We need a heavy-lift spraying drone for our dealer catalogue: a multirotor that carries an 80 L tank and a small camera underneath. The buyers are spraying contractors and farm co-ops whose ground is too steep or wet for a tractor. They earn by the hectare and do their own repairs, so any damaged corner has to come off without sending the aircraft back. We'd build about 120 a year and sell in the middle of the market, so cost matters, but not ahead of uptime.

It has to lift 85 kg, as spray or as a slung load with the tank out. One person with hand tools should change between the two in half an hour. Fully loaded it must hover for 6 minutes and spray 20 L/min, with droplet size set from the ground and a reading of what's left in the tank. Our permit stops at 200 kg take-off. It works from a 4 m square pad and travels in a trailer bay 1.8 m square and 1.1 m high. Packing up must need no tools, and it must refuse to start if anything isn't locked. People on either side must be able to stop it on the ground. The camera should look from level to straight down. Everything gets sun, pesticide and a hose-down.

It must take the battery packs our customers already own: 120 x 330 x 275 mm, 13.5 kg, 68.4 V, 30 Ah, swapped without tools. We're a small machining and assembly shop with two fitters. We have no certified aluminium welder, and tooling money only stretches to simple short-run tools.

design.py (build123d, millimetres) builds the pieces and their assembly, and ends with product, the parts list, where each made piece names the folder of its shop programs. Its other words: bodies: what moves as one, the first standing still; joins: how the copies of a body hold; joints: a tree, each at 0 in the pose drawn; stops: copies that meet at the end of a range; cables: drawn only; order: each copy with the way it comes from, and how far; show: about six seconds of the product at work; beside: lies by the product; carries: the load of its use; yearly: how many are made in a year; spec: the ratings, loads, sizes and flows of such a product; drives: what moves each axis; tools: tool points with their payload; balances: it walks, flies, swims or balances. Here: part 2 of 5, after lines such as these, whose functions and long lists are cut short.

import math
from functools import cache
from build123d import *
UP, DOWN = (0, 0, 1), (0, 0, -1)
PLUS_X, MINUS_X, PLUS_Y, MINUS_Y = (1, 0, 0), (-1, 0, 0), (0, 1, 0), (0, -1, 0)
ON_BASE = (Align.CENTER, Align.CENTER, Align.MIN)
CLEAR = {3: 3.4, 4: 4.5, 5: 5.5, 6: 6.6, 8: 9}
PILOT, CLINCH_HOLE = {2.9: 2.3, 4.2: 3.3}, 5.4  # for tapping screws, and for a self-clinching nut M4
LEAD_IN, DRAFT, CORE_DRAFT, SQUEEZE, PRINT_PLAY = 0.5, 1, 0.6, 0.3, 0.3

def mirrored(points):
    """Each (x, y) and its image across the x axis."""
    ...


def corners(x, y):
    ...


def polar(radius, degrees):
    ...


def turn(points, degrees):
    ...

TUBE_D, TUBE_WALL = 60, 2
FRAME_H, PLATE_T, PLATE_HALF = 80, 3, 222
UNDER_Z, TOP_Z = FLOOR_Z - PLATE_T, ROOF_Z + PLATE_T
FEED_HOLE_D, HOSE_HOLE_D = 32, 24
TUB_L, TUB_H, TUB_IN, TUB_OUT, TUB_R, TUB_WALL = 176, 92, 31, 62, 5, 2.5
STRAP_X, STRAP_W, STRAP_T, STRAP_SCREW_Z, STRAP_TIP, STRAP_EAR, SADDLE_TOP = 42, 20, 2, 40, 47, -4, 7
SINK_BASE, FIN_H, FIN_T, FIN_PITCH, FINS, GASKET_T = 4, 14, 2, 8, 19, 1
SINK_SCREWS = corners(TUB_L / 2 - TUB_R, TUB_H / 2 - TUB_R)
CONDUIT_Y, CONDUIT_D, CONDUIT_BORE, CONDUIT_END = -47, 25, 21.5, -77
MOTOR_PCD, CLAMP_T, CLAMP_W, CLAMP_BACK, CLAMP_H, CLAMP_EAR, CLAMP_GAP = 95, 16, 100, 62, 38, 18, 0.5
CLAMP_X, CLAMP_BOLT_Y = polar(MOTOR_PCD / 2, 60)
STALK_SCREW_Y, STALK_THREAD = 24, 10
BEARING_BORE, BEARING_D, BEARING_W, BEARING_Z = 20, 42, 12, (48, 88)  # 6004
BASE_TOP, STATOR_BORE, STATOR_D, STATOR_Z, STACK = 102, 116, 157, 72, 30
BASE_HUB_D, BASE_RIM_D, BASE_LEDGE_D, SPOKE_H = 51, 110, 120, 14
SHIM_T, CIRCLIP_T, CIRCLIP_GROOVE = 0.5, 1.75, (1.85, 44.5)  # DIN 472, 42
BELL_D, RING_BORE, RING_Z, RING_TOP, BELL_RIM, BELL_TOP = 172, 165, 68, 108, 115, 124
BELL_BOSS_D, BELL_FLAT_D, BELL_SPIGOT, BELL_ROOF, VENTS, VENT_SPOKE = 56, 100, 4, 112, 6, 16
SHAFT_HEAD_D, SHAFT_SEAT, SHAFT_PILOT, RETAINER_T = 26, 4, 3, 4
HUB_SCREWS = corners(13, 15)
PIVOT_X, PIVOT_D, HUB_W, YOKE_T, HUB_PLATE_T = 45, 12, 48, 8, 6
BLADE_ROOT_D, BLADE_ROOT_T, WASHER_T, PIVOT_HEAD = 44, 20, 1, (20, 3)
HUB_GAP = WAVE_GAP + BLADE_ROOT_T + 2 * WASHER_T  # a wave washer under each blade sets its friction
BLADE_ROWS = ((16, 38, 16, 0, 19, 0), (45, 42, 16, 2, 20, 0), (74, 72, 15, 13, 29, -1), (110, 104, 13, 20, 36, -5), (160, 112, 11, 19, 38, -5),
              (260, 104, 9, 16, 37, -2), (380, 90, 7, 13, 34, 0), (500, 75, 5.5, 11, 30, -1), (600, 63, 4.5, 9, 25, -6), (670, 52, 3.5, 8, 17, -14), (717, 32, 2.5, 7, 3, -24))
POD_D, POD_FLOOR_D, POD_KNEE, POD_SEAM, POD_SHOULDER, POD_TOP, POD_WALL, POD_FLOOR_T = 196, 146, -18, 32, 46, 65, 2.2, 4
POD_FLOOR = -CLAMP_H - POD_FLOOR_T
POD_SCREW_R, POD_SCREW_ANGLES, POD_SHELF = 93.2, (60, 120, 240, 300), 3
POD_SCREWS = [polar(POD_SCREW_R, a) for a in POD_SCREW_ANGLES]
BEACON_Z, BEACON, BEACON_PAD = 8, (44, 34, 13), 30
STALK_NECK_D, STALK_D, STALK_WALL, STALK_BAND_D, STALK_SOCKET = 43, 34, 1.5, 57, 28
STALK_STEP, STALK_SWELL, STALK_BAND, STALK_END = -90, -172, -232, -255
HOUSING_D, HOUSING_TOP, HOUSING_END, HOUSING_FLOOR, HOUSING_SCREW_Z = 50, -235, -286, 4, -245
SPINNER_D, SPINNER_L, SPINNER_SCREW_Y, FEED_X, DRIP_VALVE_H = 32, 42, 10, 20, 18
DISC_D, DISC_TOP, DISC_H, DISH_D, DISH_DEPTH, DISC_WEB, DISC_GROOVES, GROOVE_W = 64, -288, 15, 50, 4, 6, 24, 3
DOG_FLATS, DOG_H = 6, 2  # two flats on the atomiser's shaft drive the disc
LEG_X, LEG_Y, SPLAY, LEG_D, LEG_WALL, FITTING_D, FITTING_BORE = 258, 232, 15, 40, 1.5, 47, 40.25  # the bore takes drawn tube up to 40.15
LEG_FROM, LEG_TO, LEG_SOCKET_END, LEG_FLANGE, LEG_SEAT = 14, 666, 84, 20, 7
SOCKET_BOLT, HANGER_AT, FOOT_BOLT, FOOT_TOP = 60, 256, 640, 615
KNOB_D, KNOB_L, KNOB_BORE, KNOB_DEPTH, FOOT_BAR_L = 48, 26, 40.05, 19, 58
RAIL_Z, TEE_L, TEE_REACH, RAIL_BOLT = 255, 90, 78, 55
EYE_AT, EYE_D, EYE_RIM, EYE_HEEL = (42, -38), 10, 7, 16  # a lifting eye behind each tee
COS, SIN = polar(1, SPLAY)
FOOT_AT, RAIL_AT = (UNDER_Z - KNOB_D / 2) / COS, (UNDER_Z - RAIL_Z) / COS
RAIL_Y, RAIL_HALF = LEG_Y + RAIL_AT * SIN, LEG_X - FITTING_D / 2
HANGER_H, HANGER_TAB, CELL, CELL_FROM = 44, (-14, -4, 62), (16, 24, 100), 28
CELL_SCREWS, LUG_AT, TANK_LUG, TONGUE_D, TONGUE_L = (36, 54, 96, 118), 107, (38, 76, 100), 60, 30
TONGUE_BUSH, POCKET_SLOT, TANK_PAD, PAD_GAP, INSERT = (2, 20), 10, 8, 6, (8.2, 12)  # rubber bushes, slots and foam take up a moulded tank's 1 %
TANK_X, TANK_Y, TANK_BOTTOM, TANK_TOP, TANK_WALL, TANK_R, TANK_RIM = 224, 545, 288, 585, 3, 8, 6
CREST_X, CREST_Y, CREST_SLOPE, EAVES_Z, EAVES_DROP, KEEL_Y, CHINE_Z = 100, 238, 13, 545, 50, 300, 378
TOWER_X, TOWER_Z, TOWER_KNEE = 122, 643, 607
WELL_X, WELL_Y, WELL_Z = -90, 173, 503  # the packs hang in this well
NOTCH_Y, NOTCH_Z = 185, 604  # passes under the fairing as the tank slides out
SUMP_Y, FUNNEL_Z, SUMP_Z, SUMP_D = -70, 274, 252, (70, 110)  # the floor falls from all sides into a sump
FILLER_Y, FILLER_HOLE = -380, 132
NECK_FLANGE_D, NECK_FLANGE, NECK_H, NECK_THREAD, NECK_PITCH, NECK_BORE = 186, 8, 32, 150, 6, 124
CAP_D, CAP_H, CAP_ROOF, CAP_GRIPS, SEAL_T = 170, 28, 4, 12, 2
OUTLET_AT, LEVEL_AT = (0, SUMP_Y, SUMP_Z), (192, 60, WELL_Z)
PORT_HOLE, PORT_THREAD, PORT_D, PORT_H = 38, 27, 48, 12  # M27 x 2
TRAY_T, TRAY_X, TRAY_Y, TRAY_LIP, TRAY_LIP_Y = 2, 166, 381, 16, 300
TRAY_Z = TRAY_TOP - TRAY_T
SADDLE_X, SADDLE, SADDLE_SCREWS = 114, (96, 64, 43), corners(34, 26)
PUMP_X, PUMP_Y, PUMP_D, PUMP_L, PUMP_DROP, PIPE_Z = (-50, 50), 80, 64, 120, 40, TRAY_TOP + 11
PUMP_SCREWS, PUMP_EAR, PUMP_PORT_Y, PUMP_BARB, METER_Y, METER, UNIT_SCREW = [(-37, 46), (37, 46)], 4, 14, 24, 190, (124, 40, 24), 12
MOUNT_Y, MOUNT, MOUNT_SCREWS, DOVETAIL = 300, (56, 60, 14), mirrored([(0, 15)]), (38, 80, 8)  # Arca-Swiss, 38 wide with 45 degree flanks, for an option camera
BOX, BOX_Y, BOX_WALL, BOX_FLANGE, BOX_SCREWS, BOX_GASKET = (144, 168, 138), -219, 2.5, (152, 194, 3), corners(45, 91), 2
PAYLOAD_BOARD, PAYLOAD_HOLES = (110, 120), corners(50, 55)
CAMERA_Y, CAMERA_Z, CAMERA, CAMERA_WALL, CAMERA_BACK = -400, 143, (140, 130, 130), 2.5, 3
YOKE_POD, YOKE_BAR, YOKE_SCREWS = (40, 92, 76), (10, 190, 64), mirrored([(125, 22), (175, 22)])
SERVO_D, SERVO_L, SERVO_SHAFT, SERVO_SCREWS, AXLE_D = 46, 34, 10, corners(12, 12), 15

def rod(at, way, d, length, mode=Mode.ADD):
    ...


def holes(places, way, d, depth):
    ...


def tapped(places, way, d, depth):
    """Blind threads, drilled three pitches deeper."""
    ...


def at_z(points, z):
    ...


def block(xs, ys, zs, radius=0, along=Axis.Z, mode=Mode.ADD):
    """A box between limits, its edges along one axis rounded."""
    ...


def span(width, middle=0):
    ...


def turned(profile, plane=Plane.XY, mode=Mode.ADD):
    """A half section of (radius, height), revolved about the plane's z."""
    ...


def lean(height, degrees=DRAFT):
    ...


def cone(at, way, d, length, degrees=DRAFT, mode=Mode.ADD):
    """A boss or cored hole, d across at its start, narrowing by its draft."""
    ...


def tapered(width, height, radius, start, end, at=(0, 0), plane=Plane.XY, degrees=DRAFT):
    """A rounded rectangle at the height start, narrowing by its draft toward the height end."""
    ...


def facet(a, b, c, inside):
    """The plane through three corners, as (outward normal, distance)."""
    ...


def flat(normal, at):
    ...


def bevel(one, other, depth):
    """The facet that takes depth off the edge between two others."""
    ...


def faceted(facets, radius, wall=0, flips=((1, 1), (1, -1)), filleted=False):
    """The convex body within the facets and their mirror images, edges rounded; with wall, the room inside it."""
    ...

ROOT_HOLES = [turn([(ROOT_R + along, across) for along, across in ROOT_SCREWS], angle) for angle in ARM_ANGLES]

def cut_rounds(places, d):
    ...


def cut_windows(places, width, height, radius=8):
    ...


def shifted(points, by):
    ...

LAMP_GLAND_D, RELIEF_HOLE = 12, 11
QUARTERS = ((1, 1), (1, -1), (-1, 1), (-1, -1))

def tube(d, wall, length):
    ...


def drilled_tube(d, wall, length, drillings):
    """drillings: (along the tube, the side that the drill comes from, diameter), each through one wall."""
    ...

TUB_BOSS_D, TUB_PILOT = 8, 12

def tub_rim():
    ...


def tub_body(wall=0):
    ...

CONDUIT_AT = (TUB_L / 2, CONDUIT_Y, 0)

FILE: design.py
def controller_tub():
    """As moulded. It sits on the tube by two saddle ribs; its spigot takes the cables from the tube."""
    depth, stand = TUB_OUT - TUB_IN - TUB_WALL, TUB_IN - SADDLE_TOP
    with BuildPart() as part:
        for side in (1, -1):
            add(tapered(2.2, 2 * STRAP_SCREW_Z, 0.9, TUB_IN, SADDLE_TOP + 1, (side * STRAP_X, 0), Plane.XZ, CORE_DRAFT))
        holes([(-TUB_L, 0, 0)], PLUS_X, TUBE_D, 2 * TUB_L)
        add(tub_body())
        add(tub_body(TUB_WALL), mode=Mode.SUBTRACT)
        for x, z in SINK_SCREWS:
            cone((x, -TUB_IN - TUB_WALL, z), MINUS_Y, TUB_BOSS_D, depth, CORE_DRAFT)
            cone((x, -TUB_OUT, z), PLUS_Y, PILOT[2.9] + 0.1, TUB_PILOT, CORE_DRAFT, Mode.SUBTRACT)
            cone((x, -TUB_IN, z), MINUS_Y, TUB_BOSS_D / 2, depth - TUB_PILOT, mode=Mode.SUBTRACT)
        for x, z in corners(STRAP_X, STRAP_SCREW_Z):
            cone((x, -TUB_IN, z), PLUS_Y, 8.6, stand, CORE_DRAFT)
            cone((x, -SADDLE_TOP, z), MINUS_Y, PILOT[4.2] + 0.15, stand, CORE_DRAFT, Mode.SUBTRACT)
        cone((0, -TUB_IN, 0), PLUS_Y, FEED_HOLE_D - 0.5, 7)
        cone((0, -TUB_IN - TUB_WALL, 0), PLUS_Y, FEED_HOLE_D - 3.6, 7 + TUB_WALL, mode=Mode.SUBTRACT)
    return part.part


@cache
def make_controller_tub():
    with BuildPart() as part:
        add(controller_tub())
        holes([CONDUIT_AT], MINUS_X, CONDUIT_D, 5)
    return part.part


@cache
def make_controller_strap():
    """A bent band; its ears stand 1 off the tub's bosses, so that the screws draw it tight."""
    r, root = TUBE_D / 2, STRAP_EAR + STRAP_T
    with BuildPart() as part:
        with BuildSketch(Plane.YZ):
            Circle(r + STRAP_T)
            Rectangle(TUBE_D, 2 * TUBE_D, align=(Align.MAX, Align.CENTER), mode=Mode.SUBTRACT)
            for side in (1, -1):
                with BuildLine():
                    bend = side * (r + 2 * STRAP_T)
                    Polyline((root, side * r), (0, side * r), (0, side * (r + STRAP_T)), (root, side * (r + STRAP_T)))
                    RadiusArc((root, side * (r + STRAP_T)), (STRAP_EAR, bend), side * STRAP_T)
                    Polyline((STRAP_EAR, bend), (STRAP_EAR, side * STRAP_TIP), (STRAP_EAR - STRAP_T, side * STRAP_TIP), (STRAP_EAR - STRAP_T, bend))
                    RadiusArc((root, side * r), (STRAP_EAR - STRAP_T, bend), 2 * side * STRAP_T)
                make_face()
            Circle(r, mode=Mode.SUBTRACT)
        extrude(amount=STRAP_W / 2, both=True)
        holes([(0, STRAP_EAR, side * STRAP_SCREW_Z) for side in (1, -1)], MINUS_Y, CLEAR[4], STRAP_T)
    return part.part


@cache
def make_controller_gasket():
    with BuildPart() as part:
        extrude(tub_rim(), amount=GASKET_T, dir=UP)
        holes(at_z(SINK_SCREWS, 0), UP, CLEAR[3], GASKET_T)
    return part.part


@cache
def make_heat_sink():
    """The controller's lid; the fins stand upright, in the downwash."""
    with BuildPart() as part:
        block(span(TUB_L), span(TUB_H), (0, SINK_BASE), TUB_R)
        with Locations((0, 0, SINK_BASE)), GridLocations(FIN_PITCH, 0, FINS, 1):
            Box(FIN_T, TUB_H, FIN_H, align=ON_BASE)
        holes(at_z(SINK_SCREWS, 0), UP, CLEAR[3], SINK_BASE)
    return part.part


# ======== Motor and propeller hub ========

CLAMP_BOLTS = corners(CLAMP_X, CLAMP_BOLT_Y)


def clamp_outline():
    with BuildSketch() as outline:
        with Locations((0, CLAMP_GAP)):
            Rectangle(CLAMP_W, CLAMP_EAR - CLAMP_GAP, align=(Align.CENTER, Align.MIN))
            Rectangle(CLAMP_BACK, CLAMP_H - CLAMP_GAP, align=(Align.CENTER, Align.MIN))
        fillet([v for v in outline.vertices() if v.Y > 1], 3.2)
        Circle(TUBE_D / 2, mode=Mode.SUBTRACT)
    return outline.sketch


@cache
def make_motor_clamp():
    """Half of a split clamp, its bore along z. The motor's four bolts draw two pairs shut on the tube."""
    with BuildPart() as part:
        extrude(clamp_outline(), amount=CLAMP_T / 2, both=True)
        holes([(side * CLAMP_BOLT_Y, CLAMP_EAR, 0) for side in (1, -1)], MINUS_Y, 8.5, CLAMP_EAR)
        tapped([(side * STALK_SCREW_Y, CLAMP_H, 0) for side in (1, -1)], MINUS_Y, 4, STALK_THREAD)
        holes([(0, CLAMP_H, 0)], MINUS_Y, 6, CLAMP_H)
    return part.part


BEARING_TOP = BEARING_Z[1] + BEARING_W
CIRCLIP_TOP = BEARING_Z[0] - SHIM_T
BASE_OUTSIDE = [(STATOR_BORE / 2 - 0.02 - LEAD_IN, BASE_TOP), (STATOR_BORE / 2 - 0.02, BASE_TOP - LEAD_IN), (STATOR_BORE / 2 - 0.02, STATOR_Z), (BASE_LEDGE_D / 2, STATOR_Z),
                (BASE_LEDGE_D / 2, STATOR_Z - 4), (STATOR_BORE / 2, STATOR_Z - 4), (STATOR_BORE / 2, CLAMP_H + LEAD_IN), (STATOR_BORE / 2 - LEAD_IN, CLAMP_H)]
BASE_INSIDE = [(BEARING_D / 2 + LEAD_IN, CLAMP_H), (BEARING_D / 2, CLAMP_H + LEAD_IN), (BEARING_D / 2, BEARING_TOP), (BEARING_D / 2 - 2.5, BEARING_TOP), (BEARING_D / 2 - 2.5, BASE_TOP)]


def spoked(inner_d, outer_d, spoke, count, radius):
    """The windows between spokes."""
    with BuildSketch() as windows:
        Circle(outer_d / 2)
        Circle(inner_d / 2, mode=Mode.SUBTRACT)
        for k in range(count // 2):
            Rectangle(2 * outer_d, spoke, rotation=k * 360 / count, mode=Mode.SUBTRACT)
        fillet(windows.vertices(), radius)
    return windows.sketch


BASE_WINDOWS, BASE_WINDOW_D = [polar(40.5, a) for a in range(30, 360, 60)], 27


@cache
def make_motor_base():
    """A bearing hub, a pierced floor and a rim that carries the stator."""
    with BuildPart() as part:
        turned(BASE_OUTSIDE + BASE_INSIDE)
        floor = CLAMP_H + SPOKE_H
        turned([(BASE_HUB_D / 2, floor), (BASE_RIM_D / 2, floor), (BASE_RIM_D / 2, BASE_TOP), (BASE_HUB_D / 2, BASE_TOP)], mode=Mode.SUBTRACT)
        holes(at_z(BASE_WINDOWS, CLAMP_H), UP, BASE_WINDOW_D, SPOKE_H)
        holes(at_z(CLAMP_BOLTS, CLAMP_H), UP, 8, SPOKE_H)
        holes([(0, 0, CIRCLIP_TOP - CIRCLIP_GROOVE[0])], UP, CIRCLIP_GROOVE[1], CIRCLIP_GROOVE[0])
        holes([(STATOR_BORE / 2, 0, STATOR_Z + 4)], MINUS_X, 4, 5)  # for the pin that keys the stator
    return part.part


SPACER_L = BEARING_Z[1] - BEARING_Z[0] - BEARING_W
INNER_SPACER, OUTER_SPACER = (25, BEARING_BORE + 0.1), (BEARING_D - 0.1, 37)


@cache
def make_inner_spacer():
    return tube(INNER_SPACER[0], (INNER_SPACER[0] - INNER_SPACER[1]) / 2, SPACER_L)


@cache
def make_outer_spacer():
    return tube(OUTER_SPACER[0], (OUTER_SPACER[0] - OUTER_SPACER[1]) / 2, SPACER_L)


SHAFT_END, SHAFT_THREAD, SHAFT_FIT, RETAINER_BORE = BEARING_Z[0] + 0.5, 16, 0.03, 8.5
SHAFT_OUTSIDE = [(BEARING_BORE / 2 - LEAD_IN, SHAFT_END), (BEARING_BORE / 2, SHAFT_END + LEAD_IN), (BEARING_BORE / 2, BEARING_TOP + 1), ((BEARING_BORE + SHAFT_FIT) / 2, BEARING_TOP + 2),
                 ((BEARING_BORE + SHAFT_FIT) / 2, BELL_TOP - SHAFT_SEAT), (SHAFT_HEAD_D / 2 - 0.02, BELL_TOP - SHAFT_SEAT),
                 (SHAFT_HEAD_D / 2 - 0.02, BELL_TOP + SHAFT_PILOT - LEAD_IN), (SHAFT_HEAD_D / 2 - 0.02 - LEAD_IN, BELL_TOP + SHAFT_PILOT)]


@cache
def make_motor_shaft():
    """Pressed into the bell."""
    with BuildPart() as part:
        turned([(0, SHAFT_END), *SHAFT_OUTSIDE, (0, BELL_TOP + SHAFT_PILOT)])
        tapped([(0, 0, SHAFT_END)], UP, 8, SHAFT_THREAD)
    return part.part


@cache
def make_shaft_retainer():
    return tube(SHAFT_HEAD_D, (SHAFT_HEAD_D - RETAINER_BORE) / 2, RETAINER_T)


BELL_UNDER = RING_TOP - BELL_SPIGOT
BELL_OUTSIDE = [(SHAFT_HEAD_D / 2, BEARING_TOP), (SHAFT_HEAD_D / 2, BELL_UNDER), (RING_BORE / 2 - 0.02 - LEAD_IN, BELL_UNDER), (RING_BORE / 2 - 0.02, BELL_UNDER + LEAD_IN), (RING_BORE / 2 - 0.02, RING_TOP),
                (BELL_D / 2, RING_TOP), (BELL_D / 2, BELL_RIM - 2), (BELL_D / 2 - 4, BELL_RIM + 1), (BELL_FLAT_D / 2, BELL_TOP)]
BELL_HOLLOW_D, VENT_D, VENT_R = RING_BORE - 7, (68, 148), 7


@cache
def make_motor_bell():
    """Carries the magnet ring and the propeller; its spokes draw air through the windings."""
    with BuildPart() as part:
        turned([(BEARING_BORE / 2, BEARING_TOP), *BELL_OUTSIDE, (SHAFT_HEAD_D / 2, BELL_TOP), (SHAFT_HEAD_D / 2, BELL_TOP - SHAFT_SEAT), (BEARING_BORE / 2, BELL_TOP - SHAFT_SEAT)])
        turned([(BELL_BOSS_D / 2, BELL_UNDER), (BELL_HOLLOW_D / 2, BELL_UNDER), (BELL_HOLLOW_D / 2, BELL_ROOF), (BELL_BOSS_D / 2, BELL_ROOF)], mode=Mode.SUBTRACT)
        extrude(Plane.XY.offset(BELL_UNDER) * spoked(*VENT_D, VENT_SPOKE, VENTS, VENT_R), amount=BELL_TOP, dir=UP, mode=Mode.SUBTRACT)
        holes(at_z(HUB_SCREWS, BELL_TOP), DOWN, 6, BELL_TOP - BELL_UNDER)
    return part.part


PIVOTS = [(side * PIVOT_X, 0) for side in (1, -1)]
HUB_BLOCK, HUB_WAY_D = 2 * PIVOT_X - BLADE_ROOT_D - 0.4, 22


@cache
def make_hub_yoke():
    """A blade folds until its root meets the middle block."""
    with BuildPart() as part:
        with BuildSketch():
            SlotCenterToCenter(2 * PIVOT_X, HUB_W)
        extrude(amount=YOKE_T)
        Box(HUB_BLOCK, HUB_W, YOKE_T + HUB_GAP, align=ON_BASE)
        holes(at_z(PIVOTS, 0), UP, PIVOT_D, YOKE_T)
        holes(at_z(PIVOTS, 0), UP, PIVOT_HEAD[0] + 0.5, PIVOT_HEAD[1] + 0.5)
        holes([(0, 0, 0)], UP, SHAFT_HEAD_D, SHAFT_PILOT + 0.5)
        holes([(0, 0, 0)], UP, HUB_WAY_D, YOKE_T + HUB_GAP)
        holes(at_z(HUB_SCREWS, 0), UP, CLEAR[6], YOKE_T + HUB_GAP)
    return part.part


@cache
def make_hub_plate():
    with BuildPart() as part:
        with BuildSketch():
            SlotCenterToCenter(2 * PIVOT_X, HUB_W)
            cut_rounds(PIVOTS, PIVOT_D)
            cut_rounds(HUB_SCREWS, CLEAR[6])
        extrude(amount=HUB_PLATE_T)
    return part.part


def blade_row(x):
    """The blade's sizes at x, on curves through its rows that never overshoot them."""
    rates = [[(v - u) / (b[0] - a[0]) for u, v in zip(a, b)] for a, b in zip(BLADE_ROWS, BLADE_ROWS[1:])]
    slopes = [rates[0], *([2 * p * q / (p + q) if p * q > 0 else 0 for p, q in zip(a, b)] for a, b in zip(rates, rates[1:])), rates[-1]]
    k = max(i for i, row in enumerate(BLADE_ROWS[:-1]) if row[0] <= x)
    h = BLADE_ROWS[k + 1][0] - BLADE_ROWS[k][0]
    t = (x - BLADE_ROWS[k][0]) / h
    return [(1 + 2 * t) * (1 - t) ** 2 * a + t * (1 - t) ** 2 * h * p + t * t * (3 - 2 * t) * b + t * t * (t - 1) * h * q
            for a, b, p, q in zip(BLADE_ROWS[k], BLADE_ROWS[k + 1], slopes[k], slopes[k + 1])]


def blade_section(x, chord, thick, pitch, lead, z):
    """A cambered aerofoil with its leading edge toward +y; near the root it fills out to an oval."""
    oval = min(max((thick / chord - 0.13) / 0.3, 0), 1)

    def skin(k, side):
        s = 1.235 * (1 - math.cos(k * math.pi / 14))
        half = thick * ((1 - oval) * 1.25 * math.sqrt(s) * (1 - 0.92 * s) + oval * math.sqrt(s * (1 - s)))
        camber = 0.16 * (1 - oval) * chord * s * (1 - s)
        (y, rise), = turn([(chord * (0.5 - s), camber + side * half)], pitch)
        return x, lead - chord / 2 + y, z + rise

    upper, lower = ([skin(k, side) for k in range(7)] for side in (1, -1))
    return Wire([*(Edge.make_spline(points, parameters=list(range(7))) for points in (upper, lower)), Edge.make_line(upper[-1], lower[-1])])


@cache
def make_anticlockwise_blade():
    """A 60 x 26 inch folding blade of foam-cored carbon, sold in balanced pairs."""
    first, last, steps = BLADE_ROWS[0][0], BLADE_ROWS[-1][0], 48
    with BuildPart() as part:
        add(Solid.make_loft([blade_section(*blade_row(first + (last - first) * k / steps)) for k in range(steps + 1)]))
        with BuildSketch() as root:
            Rectangle(30, BLADE_ROOT_D, align=(Align.MIN, Align.CENTER))
            Circle(BLADE_ROOT_D / 2)
            Circle(PIVOT_D / 2 + 0.03, mode=Mode.SUBTRACT)
        extrude(root.sketch, amount=BLADE_ROOT_T / 2, both=True)
    return part.part


@cache
def make_clockwise_blade():
    return mirror(make_anticlockwise_blade(), Plane.XZ)


# ======== Motor pod and nozzle ========

FLOOR_SCREWS = corners(CLAMP_X, STALK_SCREW_Y)
POD_R, ROD_TOP, ROD_FIT = POD_D / 2, STALK_STEP + STALK_SOCKET, STALK_D / 2 + 0.03
BEACON_PLANE = Plane((POD_R + 0.6 - lean(POD_SEAM - BEACON_Z), 0, BEACON_Z), x_dir=PLUS_Y, z_dir=(1, 0, -lean(1)))


def bowl_body(wall=0):
    """With four flutes, in which the rim's screws stand; with wall, the room inside."""
    r, floor = POD_R - wall, POD_FLOOR + wall * POD_FLOOR_T / POD_WALL
    with BuildPart() as body:
        turned([(0, floor), (POD_FLOOR_D / 2 - 0.4 * wall, floor), (POD_R - 7 - 0.7 * wall, POD_KNEE - 11 + 0.8 * wall), (r - lean(POD_SEAM - POD_KNEE), POD_KNEE + 0.3 * wall), (r, POD_SEAM), (0, POD_SEAM)])
        for angle in POD_SCREW_ANGLES:
            half = 5.5 + wall
            flute = tapered(30, 2 * half, half - 0.1, POD_FLOOR, POD_SEAM + 1 if wall else POD_SEAM - POD_SHELF, (POD_SCREW_R - half + 15, 0))
            add(Rot(0, 0, angle) * flute, mode=Mode.SUBTRACT)
    return body.part


def tube_notch(play):
    """The way down for the tube in the bowl's wall."""
    r = TUBE_D / 2 + play
    with BuildSketch(Plane.YZ.offset(-POD_R - 1)) as notch:
        Circle(r)
        Polygon((-r + 0.1, -2.4), (r - 0.1, -2.4), (r + 2.6, POD_SEAM + 1), (-r - 2.6, POD_SEAM + 1), align=None)
    return notch.sketch


def pod_bowl():
    """As moulded."""
    neck = STALK_NECK_D / 2
    with BuildPart() as part:
        add(bowl_body())
        extrude(BEACON_PLANE * Face(Wire.make_polygon([(-BEACON_PAD / 2, 30), (1 - BEACON_PAD / 2, -24), (BEACON_PAD / 2 - 1, -24), (BEACON_PAD / 2, 30)])), amount=6, dir=-BEACON_PLANE.z_dir)
        split(bisect_by=Plane.XY.offset(POD_SEAM), keep=Keep.BOTTOM)
        add(bowl_body(POD_WALL), mode=Mode.SUBTRACT)
        cone((0, 0, POD_FLOOR), DOWN, STALK_NECK_D, POD_FLOOR - STALK_STEP, 1.5)
        turned([(0, -CLAMP_H), (neck - 2.4, -CLAMP_H), (neck - 2.9, ROD_TOP + 2), (STALK_D / 2 - STALK_WALL, ROD_TOP + 2), (STALK_D / 2 - STALK_WALL, ROD_TOP), (ROD_FIT, ROD_TOP),
                (ROD_FIT + lean(STALK_SOCKET, CORE_DRAFT), STALK_STEP), (0, STALK_STEP)], mode=Mode.SUBTRACT)
        extrude(tube_notch(0.5), amount=20, dir=PLUS_X, mode=Mode.SUBTRACT)
        holes(at_z(POD_SCREWS, POD_SEAM), DOWN, CLEAR[3], POD_SHELF)
        holes(at_z(FLOOR_SCREWS, POD_FLOOR), UP, CLEAR[4], POD_FLOOR_T)
        with BuildSketch(Plane.XY.offset(POD_FLOOR)):  # cooling air comes in through the floor
            with PolarLocations(60, 8):
                SlotOverall(30, 10, rotation=90)
        extrude(amount=POD_FLOOR_T, mode=Mode.SUBTRACT)
    return part.part


@cache
def make_pod_bowl():
    with BuildPart() as part:
        add(pod_bowl())
        holes([(-POD_R, CONDUIT_Y, 0)], PLUS_X, CONDUIT_D, 28)
        holes([BEACON_PLANE.origin], -BEACON_PLANE.z_dir, LAMP_GLAND_D, 6)
    return part.part


RIM_BORE, TONGUE_END = BELL_D / 2 + 1.5, 17


def rim_body(wall=0):
    r = POD_R - wall
    with BuildPart() as body:
        turned([(0, POD_SEAM), (r, POD_SEAM), (r - lean(POD_SHOULDER - POD_SEAM), POD_SHOULDER - 0.2 * wall), (RIM_BORE + (POD_WALL - wall) * 1.1, POD_TOP), (0, POD_TOP)])
    return body.part


@cache
def make_pod_rim():
    """Closes the bowl up to the bell; its tongue fills the notch over the tube."""
    drop = lean(POD_SEAM - TONGUE_END)
    with BuildPart() as part:
        turned([(POD_R - drop, TONGUE_END), (POD_R, POD_SEAM), (POD_R - POD_WALL, POD_SEAM), (POD_R - POD_WALL + drop, TONGUE_END)])
        extrude(tube_notch(0.1), amount=20, dir=PLUS_X, mode=Mode.INTERSECT)
        holes([(0, 0, 0)], MINUS_X, TUBE_D + 1, POD_D)
        with BuildPart():
            add(rim_body())
            with BuildPart(mode=Mode.SUBTRACT):
                add(rim_body(POD_WALL))
                for x, y in POD_SCREWS:
                    cone((x, y, POD_TOP), DOWN, 7, POD_TOP - POD_SEAM, CORE_DRAFT, Mode.SUBTRACT)
        for x, y in POD_SCREWS:
            cone((x, y, POD_SEAM), UP, PILOT[2.9] + 0.1, 16, CORE_DRAFT, Mode.SUBTRACT)
    return part.part


@cache
def make_nozzle_rod():
    """The hose and the atomiser's lead run inside."""
    return tube(STALK_D, STALK_WALL, ROD_TOP - STALK_SWELL)


def oval(z, inner, outer, width):
    return Wire([Edge.make_ellipse((inner + outer) / 2 + 0.01, width / 2, Plane(((outer - inner) / 2, 0, z)))])


COWL_TOP = STALK_SWELL + STALK_SOCKET
# z, then how far it reaches inboard and outboard, and its width
COWL_ROWS = ((COWL_TOP, 19.2, 19.2, 38.4), (STALK_SWELL - 2, 19.8, 19.8, 39.6), (-212, 21, 27, 43), (STALK_BAND, 22, 27.4, 46))
COWL_ROOM = ((STALK_SWELL - 2, 17.4, 17.4, 34.8), (-212, 18.7, 24.7, 38.4), (HOUSING_TOP, 19.6, 25, 41.4))
HOUSING_SCREWS = [(0, side * STALK_BAND_D / 2, HOUSING_SCREW_Z) for side in (1, -1)]


def nozzle_cowl():
    """As moulded. It swells on the outer side, where the hose leaves the middle."""
    band, seat = STALK_BAND_D / 2, HOUSING_D / 2 + 0.1
    with BuildPart() as part:
        add(Solid.make_loft([oval(*row) for row in COWL_ROWS], ruled=True))
        turned([(0, STALK_BAND), (band - lean(HOUSING_SCREW_Z - STALK_BAND), STALK_BAND), (band + lean(HOUSING_SCREW_Z - STALK_END), STALK_END), (0, STALK_END)])
        add(Solid.make_loft([oval(*row) for row in COWL_ROOM], ruled=True), mode=Mode.SUBTRACT)
        turned([(0, HOUSING_TOP), (seat, HOUSING_TOP), (seat + lean(HOUSING_TOP - STALK_END, CORE_DRAFT), STALK_END), (0, STALK_END)], mode=Mode.SUBTRACT)
        turned([(0, COWL_TOP), (ROD_FIT + lean(STALK_SOCKET, CORE_DRAFT), COWL_TOP), (ROD_FIT, STALK_SWELL), (STALK_D / 2 - STALK_WALL, STALK_SWELL), (STALK_D / 2 - STALK_WALL, STALK_SWELL - 2),
                (0, STALK_SWELL - 2)], mode=Mode.SUBTRACT)
    return part.part


@cache
def make_nozzle_cowl():
    with BuildPart() as part:
        add(nozzle_cowl())
        holes([(0, STALK_BAND_D, HOUSING_SCREW_Z)], MINUS_Y, CLEAR[4], 2 * STALK_BAND_D)
    return part.part


HOUSING_SEAT = HOUSING_END + HOUSING_FLOOR
HOUSING_OUTSIDE = [(HOUSING_D / 2 - LEAD_IN, HOUSING_TOP), (HOUSING_D / 2, HOUSING_TOP - LEAD_IN), (HOUSING_D / 2, HOUSING_END + 1), (HOUSING_D / 2 - 1, HOUSING_END)]
HOUSING_INSIDE = [(SPINNER_D / 2 + 0.1 + LEAD_IN, HOUSING_TOP), (SPINNER_D / 2 + 0.1, HOUSING_TOP - LEAD_IN), (SPINNER_D / 2 + 0.1, HOUSING_SEAT), (6, HOUSING_SEAT), (6, HOUSING_END)]
SPINNER_SCREWS = mirrored([(0, SPINNER_SCREW_Y)])


@cache
def make_atomiser_housing():
    """The liquid runs down through its wall, cooling the motor, and falls into the disc."""
    with BuildPart() as part:
        turned(HOUSING_OUTSIDE + HOUSING_INSIDE[::-1])
        holes([(FEED_X, 0, HOUSING_TOP)], DOWN, 5, 8)
        holes([(FEED_X, 0, HOUSING_TOP)], DOWN, 4.2, HOUSING_TOP - HOUSING_END)
        holes(at_z(SPINNER_SCREWS, HOUSING_END), UP, CLEAR[3], HOUSING_FLOOR)
        holes([(0, HOUSING_D, HOUSING_SCREW_Z)], MINUS_Y, 4, 2 * HOUSING_D)
    return part.part


DISC_OUTSIDE = [(DISC_D / 2 - 2, 0), (DISC_D / 2, -2), (DISC_D / 2, 6 - DISC_H), (DISC_D / 2 - 8, -DISC_H)]
DISC_NUT_D, DISC_BORE, DOG_SLOT = 24, 5.1, (13, DOG_FLATS + 0.1, 1.8)


@cache
def make_atomiser_disc():
    """The grooves in its rim fling the liquid out as droplets."""
    with BuildPart() as part:
        turned([(0, 0), *DISC_OUTSIDE, (0, -DISC_H)])
        holes([(0, 0, 0)], DOWN, DISH_D, DISH_DEPTH)
        holes([(0, 0, -DISH_DEPTH - DISC_WEB)], DOWN, DISC_NUT_D, DISC_H)
        holes([(0, 0, 0)], DOWN, DISC_BORE, DISC_H)
        block(span(DOG_SLOT[0]), span(DOG_SLOT[1]), (-DISH_DEPTH - DOG_H, 0), DOG_SLOT[2], mode=Mode.SUBTRACT)
        with Locations((0, 0, -DISH_DEPTH)), PolarLocations((DISH_D + DISC_D) / 4, DISC_GROOVES):
            Box(DISC_D / 4, GROOVE_W, DISH_DEPTH, align=ON_BASE, mode=Mode.SUBTRACT)
    return part.part


# ======== Legs ========

def leg_bolt_holes(z, way=PLUS_Y, x=0):
    holes([Vector(x, 0, z) - Vector(way) * LEG_D], way, CLEAR[5], 2 * LEG_D)


LEG_SCREWS = [ROOT_HOLES[2][k] for k in (2, 3, 4)]  # the root block's screws that also hold the rear right leg socket
LEG_LEVEL = Plane(origin=(0, 0, 0), x_dir=PLUS_X, z_dir=(0, SIN, COS))  # the bottom plate's underside, in the leg's frame
LEG_SOCKET_BORE, LEG_SOCKET_D = FITTING_BORE, 48


def leg_flange(hand):
    with BuildSketch() as outline:
        Circle(LEG_SOCKET_D / 2 + 2)
        with Locations(*[(hand * (x - LEG_X), (y - LEG_Y) / COS - 3.5) for x, y in LEG_SCREWS]):
            Circle(10.5)
        make_hull()
    return outline.sketch


def leg_socket(hand):
    """A wedge flange under the root block, and a socket at the leg's splay."""
    screws = [LEG_LEVEL.from_local_coords((hand * (x - LEG_X), y - LEG_Y, -LEG_SEAT)) for x, y in LEG_SCREWS]
    with BuildPart() as part:
        extrude(Plane.XY.offset(-LEG_FLANGE) * leg_flange(hand), amount=2 * LEG_FLANGE, dir=UP)
        split(bisect_by=LEG_LEVEL, keep=Keep.BOTTOM)
        rod((0, 0, -LEG_FLANGE), DOWN, LEG_SOCKET_D, LEG_SOCKET_END - LEG_FLANGE)
        holes([(0, 0, -LEG_FROM)], DOWN, LEG_SOCKET_BORE, LEG_SOCKET_END)
        holes(screws, LEG_LEVEL.z_dir, CLEAR[6], LEG_SEAT)
        holes(screws, -LEG_LEVEL.z_dir, 12, 2 * LEG_FLANGE)
        leg_bolt_holes(-SOCKET_BOLT)
    return part.part


@cache
def make_leg_socket_a():
    return leg_socket(1)


@cache
def make_leg_socket_b():
    return leg_socket(-1)


LEG_HOLES = [*[(LEG_TO - at, side, CLEAR[5]) for at in (SOCKET_BOLT, RAIL_AT) for side in (PLUS_Y, MINUS_Y)], *[(LEG_TO - at, side, CLEAR[5]) for at in (HANGER_AT, FOOT_BOLT) for side in (PLUS_X, MINUS_X)]]
RAIL_HOLES = [*[(RAIL_HALF + end * (LEG_X - RAIL_BOLT), side, CLEAR[5]) for end in (1, -1) for side in (PLUS_Y, MINUS_Y)], *[(RAIL_HALF + end * SADDLE_X, (COS, SIN, 0), CLEAR[5]) for end in (1, -1)]]

@cache
def make_leg():
    return drilled_tube(LEG_D, LEG_WALL, LEG_TO - LEG_FROM, LEG_HOLES)


@cache
def make_rail():
    return drilled_tube(LEG_D, LEG_WALL, 2 * RAIL_HALF, RAIL_HOLES)


def waisted_bore(way, d, half):
    """Cored from both ends, and narrowest in the middle."""
    mouth = d / 2 + lean(half, CORE_DRAFT)
    turned([(0, -half), (mouth, -half), (d / 2, 0), (mouth, half), (0, half)], Plane((0, 0, 0), z_dir=way), Mode.SUBTRACT)


@cache
def make_rail_tee():
    r = FITTING_D / 2
    with BuildPart() as part:
        rod((0, 0, 0), PLUS_X, FITTING_D - 1, TEE_REACH)
        for side in (1, -1):
            cone((RAIL_BOLT, side * r, 0), (0, -side, 0), 10, 3, -DRAFT)
        cone((TEE_REACH, 0, 0), MINUS_X, FITTING_BORE + 2 * lean(TEE_REACH - r, CORE_DRAFT), TEE_REACH, CORE_DRAFT, Mode.SUBTRACT)
        turned([(0, -TEE_L / 2), (r - 1, -TEE_L / 2), (r, 3 - TEE_L / 2), (r, TEE_L / 2 - 3), (r - 1, TEE_L / 2), (0, TEE_L / 2)])
        waisted_bore(UP, FITTING_BORE, TEE_L / 2)
        leg_bolt_holes(0)
        leg_bolt_holes(0, x=RAIL_BOLT)
    return part.part


@cache
def make_lifting_eye():
    """On both bolts of a tee."""
    rim = EYE_D / 2 + EYE_RIM
    with BuildPart() as part:
        with BuildSketch() as outline:
            Polygon((-rim, EYE_HEEL + 4), (rim, EYE_HEEL + 4), (RAIL_BOLT + rim, 4), (EYE_AT[0] + rim, EYE_AT[1] - rim), (EYE_AT[0] - rim, EYE_AT[1] - rim), (-rim, -rim), align=None)
            fillet(outline.vertices(), 10)
            cut_rounds([(0, 0), (RAIL_BOLT, 0)], CLEAR[5])
            cut_rounds([EYE_AT], EYE_D)
        extrude(amount=PLATE_T)
    return part.part


FOOT_H, FOOT_BAR, FOOT_REACH = FOOT_AT - FOOT_TOP, Vector(0, COS, -SIN), FOOT_BAR_L / 2 + KNOB_DEPTH
FOOT_KNEE, FOOT_WALL, FOOT_LAND, FOOT_KEY_D = 22, 3, 7, 11
FOOT_SEAT = LEG_D / 2 + FOOT_WALL
FOOT_END = Plane(-FOOT_BAR * FOOT_REACH, x_dir=PLUS_X, z_dir=FOOT_BAR)  # the cross bar's frame, y down


def foot_socket():
    bore = FITTING_BORE / 2
    with BuildPart() as room:
        turned([(0, 0), (bore - 5, 0), (bore, FOOT_KNEE), (bore + lean(FOOT_H - FOOT_KNEE, CORE_DRAFT), FOOT_H), (0, FOOT_H)])
        rod(FOOT_END.origin, FOOT_BAR, LEG_D + 2 * FOOT_WALL, 2 * FOOT_REACH, Mode.SUBTRACT)
        with BuildSketch(FOOT_END):  # a flat for the nut
            Polygon((-9, -LEG_D / 2), (-5, -FOOT_SEAT - 0.2), (5, -FOOT_SEAT - 0.2), (9, -LEG_D / 2), align=None)
        extrude(amount=2 * FOOT_REACH, dir=FOOT_BAR, mode=Mode.SUBTRACT)
        for side in (1, -1):  # two ribs keep it from turning
            add(tapered(2.4, 12, 0.9, 17, 28, (side * 5.2, FOOT_SEAT * SIN)), mode=Mode.SUBTRACT)
        split(bisect_by=LEG_LEVEL.offset(FOOT_LAND + 2 * FOOT_WALL))
    return room.part


def foot_cradle():
    """The room that the cross bar takes, and all below it."""
    with BuildSketch() as section:
        Circle(LEG_D / 2 + 0.03)
        with Locations((0, -FOOT_LAND)):
            Rectangle(FITTING_D + 10, 2 * LEG_D, align=(Align.CENTER, Align.MIN))
    return extrude(FOOT_END * section.sketch, amount=4 * FOOT_REACH, both=True, mode=Mode.PRIVATE)


def foot():
    """As moulded: a socket with a cradle for the level cross bar. Its origin is the bar's middle."""
    r = FITTING_D / 2
    with BuildPart() as part:
        turned([(0, 0), (r - 5, 0), (r, FOOT_KNEE), (r, FOOT_H - 9), (r - 0.8, FOOT_H - 8), (r - 0.8, FOOT_H - 6), (r, FOOT_H - 5), (r, FOOT_H), (0, FOOT_H)])
        add([foot_socket(), foot_cradle()], mode=Mode.SUBTRACT)
        leg_bolt_holes(FOOT_AT - FOOT_BOLT, PLUS_X)
    return part.part


@cache
def make_foot():
    with BuildPart() as part:
        add(foot())
        holes([(0, 0, 0)], LEG_LEVEL.z_dir, CLEAR[5], FOOT_SEAT + 2)
    return part.part


FOOT_BAR_HOLES = [(FOOT_REACH, MINUS_Y, CLEAR[5]), (FOOT_REACH, PLUS_Y, FOOT_KEY_D)]  # the bolt goes in through the lower one, which then drains the bar


@cache
def make_foot_bar():
    return drilled_tube(LEG_D, LEG_WALL, 2 * FOOT_REACH, FOOT_BAR_HOLES)


KNOB_LIP = 2.5


@cache
def make_foot_knob():
    with BuildPart() as part:
        Cylinder(KNOB_D / 2, KNOB_L, align=ON_BASE)
        fillet(part.edges().sort_by(Axis.Z)[-1], 9)
        fillet(part.edges().sort_by(Axis.Z)[0], KNOB_LIP)
        holes([(0, 0, 0)], UP, KNOB_BORE, KNOB_DEPTH)
    return part.part


def hanger_outline():
    with BuildSketch() as outline:
        Circle(FITTING_D / 2)
        Polygon((HANGER_TAB[0], 0), (HANGER_TAB[0], -HANGER_TAB[2]), (HANGER_TAB[1], -HANGER_TAB[2]), (HANGER_TAB[1], 0), align=None)
        fillet([v for v in outline.vertices() if -30 < v.Y < -1 and HANGER_TAB[0] - 1 < v.X < HANGER_TAB[1] + 1], 6.5)
        Circle(LEG_SOCKET_BORE / 2, mode=Mode.SUBTRACT)
    return outline.sketch


@cache
def make_tank_hanger():
    """A ring bolted through the leg; its tab carries the fixed end of a load cell."""
    with BuildPart() as part:
        extrude(hanger_outline(), amount=HANGER_H / 2, both=True)
        holes([(HANGER_TAB[1], -y, 0) for y in CELL_SCREWS[:2]], MINUS_X, 6, HANGER_TAB[1] - HANGER_TAB[0])
        leg_bolt_holes(0, PLUS_X)
    return part.part


LUG_FACE = TANK_X + PAD_GAP - LEG_X
LUG_WALL, LUG_R, LUG_FRONT = 3, 14, LUG_FACE + TANK_LUG[0]


def lug_body(wall=0):
    """A box with two cheeks, between which the load cell lies."""
    _, width, height = TANK_LUG
    cheek, floor = (height - CELL[1]) / 2 - 5, HANGER_TAB[1] - 2
    with BuildPart() as body:
        add(tapered(width - 2 * wall, height - 2 * wall, LUG_R - wall, LUG_FACE, floor - wall, (-LUG_AT, 0), Plane.YZ))
        for side in (1, -1):
            add(tapered(width - 6 - 2 * wall, cheek - 2 * wall, 11 - wall, floor - wall, LUG_FRONT - wall, (-LUG_AT, side * (height / 2 - 3 - cheek / 2)), Plane.YZ, 12))
    return body.part


@cache
def make_tank_lug():
    """On the free end of the load cell; its tongue lies in a pocket of the tank."""
    seat, reach = HANGER_TAB[1], TANK_LUG[0] + TONGUE_L
    with BuildPart() as part:
        add(lug_body())
        cone((LUG_FACE, -LUG_AT, 0), MINUS_X, TONGUE_D, TONGUE_L)
        with BuildPart(mode=Mode.SUBTRACT):
            add(lug_body(LUG_WALL))
            cone((LUG_FACE, -LUG_AT, 0), MINUS_X, TONGUE_D + 2, TONGUE_L)
            with BuildPart(mode=Mode.SUBTRACT):
                cone((LUG_FRONT, -LUG_AT, 0), MINUS_X, TONGUE_D + 2 * lean(TANK_LUG[0]), reach)
                cone((LUG_FACE - TONGUE_L, -LUG_AT, 0), PLUS_X, TONGUE_D - 5, reach, mode=Mode.SUBTRACT)
        for y in CELL_SCREWS[2:]:  # bosses for tapered heat-set inserts M6
            cone((seat, -y, 0), MINUS_X, INSERT[0] + 6, INSERT[1] + 4.5)
            cone((seat, -y, 0), MINUS_X, INSERT[0], INSERT[1] + 2, mode=Mode.SUBTRACT)
    return part.part


@cache
def make_tank_pad():
    """Centres the tank between its lugs, whatever its width."""
    with BuildPart() as part:
        with BuildSketch():
            RectangleRounded(*TANK_LUG[1:], LUG_R)
            cut_rounds([(0, 0)], TONGUE_D)
        extrude(amount=TANK_PAD)
    return part.part


# ======== Tank ========

SLOPE_COS, SLOPE_SIN = polar(1, CREST_SLOPE)
FILLER = Plane((0, FILLER_Y, TANK_TOP - (-FILLER_Y - CREST_Y) * SLOPE_SIN / SLOPE_COS), x_dir=PLUS_X, z_dir=(0, -SLOPE_SIN, SLOPE_COS))
POCKET_Y, POCKET_Z = LEG_Y + HANGER_AT * SIN - LUG_AT * COS, UNDER_Z - HANGER_AT * COS - LUG_AT * SIN


def tank_well(wall=0):
    return faceted([flat(DOWN, (0, 0, WELL_Z)), flat(MINUS_X, (WELL_X, 0, 0)), flat(PLUS_Y, (0, WELL_Y, 0)), flat(UP, (0, 0, 700)), flat(PLUS_X, (300, 0, 0))], TANK_R, -wall)


def tank_notch(wall=0):
    return faceted([flat(DOWN, (0, 0, NOTCH_Z)), flat(PLUS_Y, (0, NOTCH_Y, 0)), flat(UP, (0, 0, 700)), flat(PLUS_X, (300, 0, 0))], TANK_R, -wall, QUARTERS)


def tank_sump(wall=0):
    (low, high), depth = SUMP_D, FUNNEL_Z - SUMP_Z
    flare = (high - low) / 2 / depth
    inset, rise = wall * (math.hypot(1, flare) - flare), depth + 14 - wall
    with BuildPart() as sump:
        with Locations((0, SUMP_Y, SUMP_Z + wall)):
            Cone(low / 2 - inset, low / 2 - inset + flare * rise, rise, align=ON_BASE)
        fillet(sump.faces().sort_by(Axis.Z)[0].edges(), TANK_R - wall)
    return sump.part


def tank_pocket(x, y, wall=0):
    """For a lug's tongue: round on the left, a slot on the right."""
    mouth, depth = TONGUE_D / 2 + TONGUE_BUSH[0] - SQUEEZE + wall, TONGUE_L + 2 + wall

    def section(z, r):
        with BuildSketch(Plane((x * (TANK_X + 1 - z), y, POCKET_Z), x_dir=PLUS_Y, z_dir=PLUS_X)) as outline:
            SlotCenterToCenter(POCKET_SLOT, 2 * r) if y > 0 else Circle(r)
        return outline.sketch.wire()

    with BuildPart() as pocket:
        add(Solid.make_loft([section(0, mouth - lean(PAD_GAP - 1)), section(depth, mouth - lean(PAD_GAP - 1 + depth))], ruled=True))
        fillet(pocket.faces().sort_by(Axis((0, 0, 0), (-x, 0, 0)))[-1].edges(), TANK_RIM + wall)
    return pocket.part


@cache
def tank_body(wall=0):
    """The tank's skin; with wall, the room inside it."""
    inside, peak, apex = (0, 0, 400), (CREST_X, CREST_Y, TANK_TOP), (0, SUMP_Y, FUNNEL_Z)
    far = 510
    far_z = TANK_TOP - (far - CREST_Y) * SLOPE_SIN / SLOPE_COS
    top, face, end = flat(UP, peak), flat(PLUS_X, (TANK_X, 0, 0)), flat(PLUS_Y, (0, TANK_Y, 0))
    crest = flat((0, SLOPE_SIN, SLOPE_COS), peak)
    eaves = facet(peak, (CREST_X, 0, TANK_TOP), (TANK_X, 0, EAVES_Z), inside)
    shoulder = facet(peak, (CREST_X, far, far_z), (TANK_X, far, far_z - EAVES_DROP), inside)
    bilge = facet((0, KEEL_Y, TANK_BOTTOM), (1, KEEL_Y, TANK_BOTTOM), (0, TANK_Y, CHINE_Z), inside)
    floor = facet(apex, (TANK_X, 0, TANK_BOTTOM), (TANK_X, 1, TANK_BOTTOM), inside)
    bevels = [bevel(crest, end, 13), bevel(shoulder, end, 13), bevel(face, end, 16), bevel(face, shoulder, 8), bevel(face, eaves, 8), bevel(face, floor, 6), bevel(face, bilge, 10), bevel(end, bilge, 5)]
    right = [top, floor, face, end, crest, eaves, shoulder, bilge, *bevels]
    left = [(Vector(normal.X, -normal.Y, normal.Z), distance) for normal, distance in right]
    funnel = [facet(apex, (0, side * KEEL_Y, TANK_BOTTOM), (1, side * KEEL_Y, TANK_BOTTOM), inside) for side in (1, -1)]
    tower = [flat(PLUS_X, (TOWER_X, 0, 0)), flat(PLUS_Y, (0, CREST_Y, 0)), flat((0, 1, 0.2), (0, CREST_Y, TOWER_KNEE)), flat(UP, (0, 0, TOWER_Z)), flat(DOWN, inside)]
    with BuildPart() as part:
        add(faceted(right + left + funnel, TANK_R, wall, ((1, 1), (-1, 1))))
        add(faceted([*tower, bevel(tower[0], tower[1], 12)], TANK_R, wall, QUARTERS))
        fillet(part.edges(Select.NEW), 4 + wall)
        add(tank_sump(wall))
        fillet(part.edges(Select.NEW), 4 + wall)
        for cut in (tank_notch(wall), tank_well(wall), *[tank_pocket(x, y, wall) for x, y in corners(1, POCKET_Y)]):
            add(cut, mode=Mode.SUBTRACT)
            fillet(part.edges(Select.NEW), TANK_RIM - wall)
    return part.part


@cache
def make_tank():
    with BuildPart() as part:
        add(tank_body())
        add(tank_body(TANK_WALL), mode=Mode.SUBTRACT)
        holes([FILLER.origin + FILLER.z_dir], -FILLER.z_dir, FILLER_HOLE, 10)
        holes([OUTLET_AT], UP, PORT_HOLE, 10)
        holes([LEVEL_AT], DOWN, PORT_HOLE, 10)
    return part.part


NECK_RELIEF, NECK_SPIGOT = 5, 5
NECK_OUTSIDE = [(NECK_THREAD / 2 - 2.5, NECK_H), (NECK_THREAD / 2, NECK_H - 2.5), (NECK_THREAD / 2, NECK_FLANGE + NECK_RELIEF), (NECK_THREAD / 2 - 4, NECK_FLANGE + NECK_RELIEF), (NECK_THREAD / 2 - 4, NECK_FLANGE),
                (NECK_FLANGE_D / 2 - 3, NECK_FLANGE), (NECK_FLANGE_D / 2, NECK_FLANGE - 3), (NECK_FLANGE_D / 2, 0), (FILLER_HOLE / 2 - 0.2, 0), (FILLER_HOLE / 2 - 0.2, -NECK_SPIGOT)]
NECK_INSIDE = [(NECK_BORE / 2 + 4, NECK_H), (NECK_BORE / 2 + 4, NECK_H - 3), (NECK_BORE / 2, NECK_H - 3), (NECK_BORE / 2, -NECK_SPIGOT)]


@cache
def make_filler_neck():
    """Spin-welded to the tank; the strainer hangs in its rebate."""
    with BuildPart() as part:
        turned(NECK_OUTSIDE + NECK_INSIDE[::-1])
    return part.part


CAP_DEPTH, CAP_RELIEF, GRIP_D, VENT_HOLE = CAP_H - CAP_ROOF, 5, 14, 10
CAP_OUTSIDE = [(CAP_D / 2 - 8, CAP_H), (CAP_D / 2, CAP_H - 4), (CAP_D / 2, 0)]
CAP_GRIP_PLACES = [polar(CAP_D / 2 + 4, k * 360 / CAP_GRIPS) for k in range(CAP_GRIPS)]


@cache
def make_filler_cap():
    with BuildPart() as part:
        turned([(0, CAP_H), *CAP_OUTSIDE, (0, 0)])
        holes([(0, 0, 0)], UP, NECK_THREAD, CAP_DEPTH)
        holes([(0, 0, CAP_DEPTH - CAP_RELIEF)], UP, NECK_THREAD + 1, CAP_RELIEF)
        holes(at_z(CAP_GRIP_PLACES, 0), UP, GRIP_D, CAP_H)
        holes([(0, 0, 0)], UP, VENT_HOLE, CAP_H)  # for the valve that lets air in as the tank empties
    return part.part


@cache
def make_cap_seal():
    return tube(NECK_THREAD + 1.05, 10, SEAL_T)


PORT_PITCH = 2
PORT_OUTSIDE = [(PORT_HOLE / 2 - 0.2, TANK_WALL), (PORT_HOLE / 2 - 0.2, 0), (PORT_D / 2, 0), (PORT_D / 2, 2 - PORT_H), (PORT_D / 2 - 2, -PORT_H)]


@cache
def make_tank_port():
    with BuildPart() as part:
        turned([(PORT_THREAD / 2, TANK_WALL), *PORT_OUTSIDE, (PORT_THREAD / 2, -PORT_H)])
    return part.part


# ======== Pump tray and belly camera ========

SADDLE_PLACES = corners(SADDLE_X, RAIL_Y)
SADDLE_HOLES = [p for at in SADDLE_PLACES for p in shifted(SADDLE_SCREWS, at)]
PUMP_HOLES = [p for x in PUMP_X for p in shifted(PUMP_SCREWS, (x, PUMP_Y))]
METER_HOLES, MOUNT_HOLES = [(side * UNIT_SCREW, METER_Y) for side in (1, -1)], shifted(MOUNT_SCREWS, (0, MOUNT_Y))
BOX_HOLES = shifted(BOX_SCREWS, (0, BOX_Y))
TRAY_NUTS, TRAY_BEND_R, LEAD_WINDOW_X = PUMP_HOLES + BOX_HOLES, 2, 122


def tray_floor(half_width):
    with BuildSketch() as floor:
        RectangleRounded(2 * half_width, 2 * TRAY_Y, 4)
        cut_rounds(SADDLE_HOLES + METER_HOLES + MOUNT_HOLES, CLEAR[4])
        cut_rounds([OUTLET_AT[:2]], 96)
        cut_windows([(x, PUMP_Y + PUMP_PORT_Y + 8) for x in PUMP_X], 20, 38, 6)
        cut_windows([(side * LEAD_WINDOW_X, 60) for side in (1, -1)], 52, 280, 12)
        cut_windows([(side * 92, 260) for side in (1, -1)], 100, 80, 12)
        cut_windows([(0, 30)], 140, 60, 12)
        cut_windows([(side * 115, BOX_Y) for side in (1, -1)], 50, 150, 12)
    return floor.sketch


@cache
def make_pump_tray():
    """Ties the two rails together, and carries the pumps and the camera."""
    outer = TRAY_BEND_R + TRAY_T
    with BuildPart() as part:
        extrude(tray_floor(TRAY_X - outer), amount=TRAY_T, dir=UP)
        with BuildPart(mode=Mode.PRIVATE) as lip:
            rod((TRAY_X - outer, -TRAY_LIP_Y, outer), PLUS_Y, 2 * outer, 2 * TRAY_LIP_Y)
            rod((TRAY_X - outer, -TRAY_LIP_Y, outer), PLUS_Y, 2 * TRAY_BEND_R, 2 * TRAY_LIP_Y, Mode.SUBTRACT)
            block((TRAY_X - outer, TRAY_X), span(2 * TRAY_LIP_Y), (0, outer), mode=Mode.INTERSECT)
            block((TRAY_X - TRAY_T, TRAY_X), span(2 * TRAY_LIP_Y), (outer, TRAY_LIP))
        add([lip.part, mirror(lip.part, Plane.YZ, mode=Mode.PRIVATE)])
        holes(at_z(TRAY_NUTS, 0), UP, CLINCH_HOLE, TRAY_T)
    return part.part


SADDLE_WALL, SADDLE_GAP, SADDLE_PILOT = SADDLE[2] - LEG_D, 0.2, 18


@cache
def saddle_body(wall=0):
    length, width, height = SADDLE
    top, side = flat(UP, (0, 0, height)), flat((0, 1, lean(1)), (0, width / 2, 0))
    return faceted([top, side, flat((1, 0, lean(1)), (length / 2, 0, 0)), bevel(top, side, 9), flat(DOWN, (0, 0, -20))], 4.5, wall, QUARTERS)


def saddle_notch():
    r = LEG_D / 2
    with BuildSketch(Plane.YZ) as notch:
        with Locations((0, r)):
            Circle(r - 0.02)
            Polygon((0.05 - r, 1), (-r - 1, -r), (r + 1, -r), (r - 0.05, 1), align=None)
    return notch.sketch


@cache
def make_rail_saddle():
    """Its screws draw the rail down on the tray, and its peg finds a hole in the rail."""
    length, _, height = SADDLE
    with BuildPart() as part:
        add(saddle_body())
        with BuildPart(mode=Mode.SUBTRACT):
            add(saddle_body(SADDLE_WALL))
            for x, y in SADDLE_SCREWS:
                cone((x, y, height), DOWN, 8.8, height, CORE_DRAFT, Mode.SUBTRACT)
        split(bisect_by=Plane.XY.offset(SADDLE_GAP))
        extrude(saddle_notch(), amount=length, both=True, mode=Mode.SUBTRACT)
        for x, y in SADDLE_SCREWS:
            cone((x, y, SADDLE_GAP), UP, PILOT[4.2] + 0.15, SADDLE_PILOT, CORE_DRAFT, Mode.SUBTRACT)
            cone((x, y, height), DOWN, 5, height - SADDLE_GAP - SADDLE_PILOT, mode=Mode.SUBTRACT)
        cone((0, 0, height - 1), DOWN, CLEAR[5] - 0.3, 5.5, 2)
    return part.part


BOX_TOP = TRAY_Z - 0.8 * BOX_GASKET
BOX_FLOOR = BOX_TOP - BOX[2]
BOX_BOARD_Z, BOX_LEAD_Y = BOX_FLOOR + 10, -250
BOX_R, NUT_HOLE_D, LEAD_HOLE_D, OPTION_PLUG_D = 6, 6, 12, 12
ENTRY_Z, ENTRY_D, ENTRY_LEADS = 150, 40, [((0, 0), 10), *[(polar(13, 40 * k), 6 if k in (0, 4) else 4) for k in range(9)]]  # a sealed entry in the back wall
BOX_BACK = BOX_Y + BOX[1] / 2 - lean(BOX_TOP - ENTRY_Z, CORE_DRAFT)
ENTRY_AT, OPTION_PLUG_AT = [(side * 35, BOX_BACK, ENTRY_Z) for side in (-1, 1)]


def box_side(z):
    return BOX[0] / 2 - lean(BOX_TOP - z, CORE_DRAFT)


BOX_NUTS = [(side * box_side(CAMERA_Z + z), CAMERA_Y + y, CAMERA_Z + z) for side in (-1, 1) for y, z in YOKE_SCREWS]
BOX_LEADS = [(side * box_side(CAMERA_Z), BOX_LEAD_Y, CAMERA_Z) for side in (-1, 1)]


def box_body(wall=0):
    with BuildPart() as body:
        add(tapered(BOX[0] - 2 * wall, BOX[1] - 2 * wall, BOX_R - wall, BOX_TOP, BOX_FLOOR + wall, (0, BOX_Y), degrees=CORE_DRAFT))
        fillet(body.faces().sort_by(Axis.Z)[0].edges(), 4 - wall)
    return body.part


def payload_box():
    """As moulded. It holds the payload board and the camera's yoke, seals against the tray, and comes off downward by four screws."""
    with BuildPart() as part:
        add(box_body())
        add(tapered(BOX[0] + 1.6, 52, 2.5, BOX_TOP, BOX_FLOOR + 14, (0, BOX_Y + BOX[1] / 2 - 40), degrees=CORE_DRAFT))  # a raised panel on each side
        add(tapered(*BOX_FLANGE[:2], BOX_R, BOX_TOP, BOX_TOP - BOX_FLANGE[2], (0, BOX_Y)))
        holes(at_z(BOX_HOLES, BOX_TOP), DOWN, CLEAR[4], BOX_FLANGE[2])
        add(box_body(BOX_WALL), mode=Mode.SUBTRACT)
        for x, y in shifted(PAYLOAD_HOLES, (0, BOX_Y)):
            cone((x, y, BOX_FLOOR + 1), UP, 6.4, BOX_BOARD_Z - BOX_FLOOR - 1)
            cone((x, y, BOX_BOARD_Z), DOWN, PILOT[2.9] + 0.1, 8.4, CORE_DRAFT, Mode.SUBTRACT)
    return part.part


BACK_HOLES = ((ENTRY_AT, ENTRY_D), (OPTION_PLUG_AT, OPTION_PLUG_D + 0.5))


@cache
def make_payload_box():
    with BuildPart() as part:
        add(payload_box())
        for (x, y, z), d in BACK_HOLES:
            holes([(x, y + 1, z)], MINUS_Y, d, 6)
        for places, d in ((BOX_NUTS, NUT_HOLE_D), (BOX_LEADS, LEAD_HOLE_D)):
            for x, y, z in places:
                holes([(x * 1.02, y, z)], (-x, 0, 0), d, 6)
    return part.part


@cache
def make_box_gasket():
    with BuildPart() as part:
        with BuildSketch():
            RectangleRounded(*BOX_FLANGE[:2], BOX_R)
            cut_windows([(0, 0)], BOX[0] - 3 * BOX_WALL, BOX[1] - 3 * BOX_WALL, 3)
            cut_rounds(BOX_SCREWS, CLEAR[4])
        extrude(amount=BOX_GASKET)
    return part.part


def yoke_arm(upright):
    """A bar from the box and a pod on the tilt axis, along +x from the camera's side; a lead runs in its back. Its pad follows the box's draft."""
    with BuildPart() as part:
        block((-3, 0), (BOX_Y - BOX[1] / 2 + BOX_R - CAMERA_Y, YOKE_BAR[1] - 6), span(YOKE_BAR[2]))
        split(bisect_by=Plane((box_side(CAMERA_Z) - BOX[0] / 2, 0, 0), z_dir=(1, 0, -upright * lean(1, CORE_DRAFT))))
        with BuildPart():
            block((0, YOKE_POD[0]), span(YOKE_POD[1]), span(YOKE_POD[2]))
            chamfer(faces().sort_by(Axis.X)[-1].edges(), 5)
        block((0, YOKE_BAR[0]), (0, YOKE_BAR[1]), span(YOKE_BAR[2]), 6, Axis.X)
        block((0, YOKE_POD[0] - 4), span(YOKE_POD[1] - 8), span(YOKE_POD[2] - 8), 6, None, Mode.SUBTRACT)
        block((0, 8), span(YOKE_POD[1] - 8), span(YOKE_POD[2] - 8), 6, Axis.X, Mode.SUBTRACT)
        block((-3, YOKE_BAR[0] - 2.5), (20, BOX_LEAD_Y - CAMERA_Y + 8), span(16), mode=Mode.SUBTRACT)
        holes([(YOKE_BAR[0], y, z) for y, z in YOKE_SCREWS], MINUS_X, CLEAR[4], YOKE_BAR[0] + 3)
    return part.part


@cache
def make_drive_arm():
    with BuildPart() as part:
        add(yoke_arm(-1))
        holes([(YOKE_POD[0], y, z) for y, z in SERVO_SCREWS], MINUS_X, CLEAR[3], 4)
    return part.part


AXLE_BEARING = (24, 5)  # 6802; epoxy fills the play that a printed seat needs
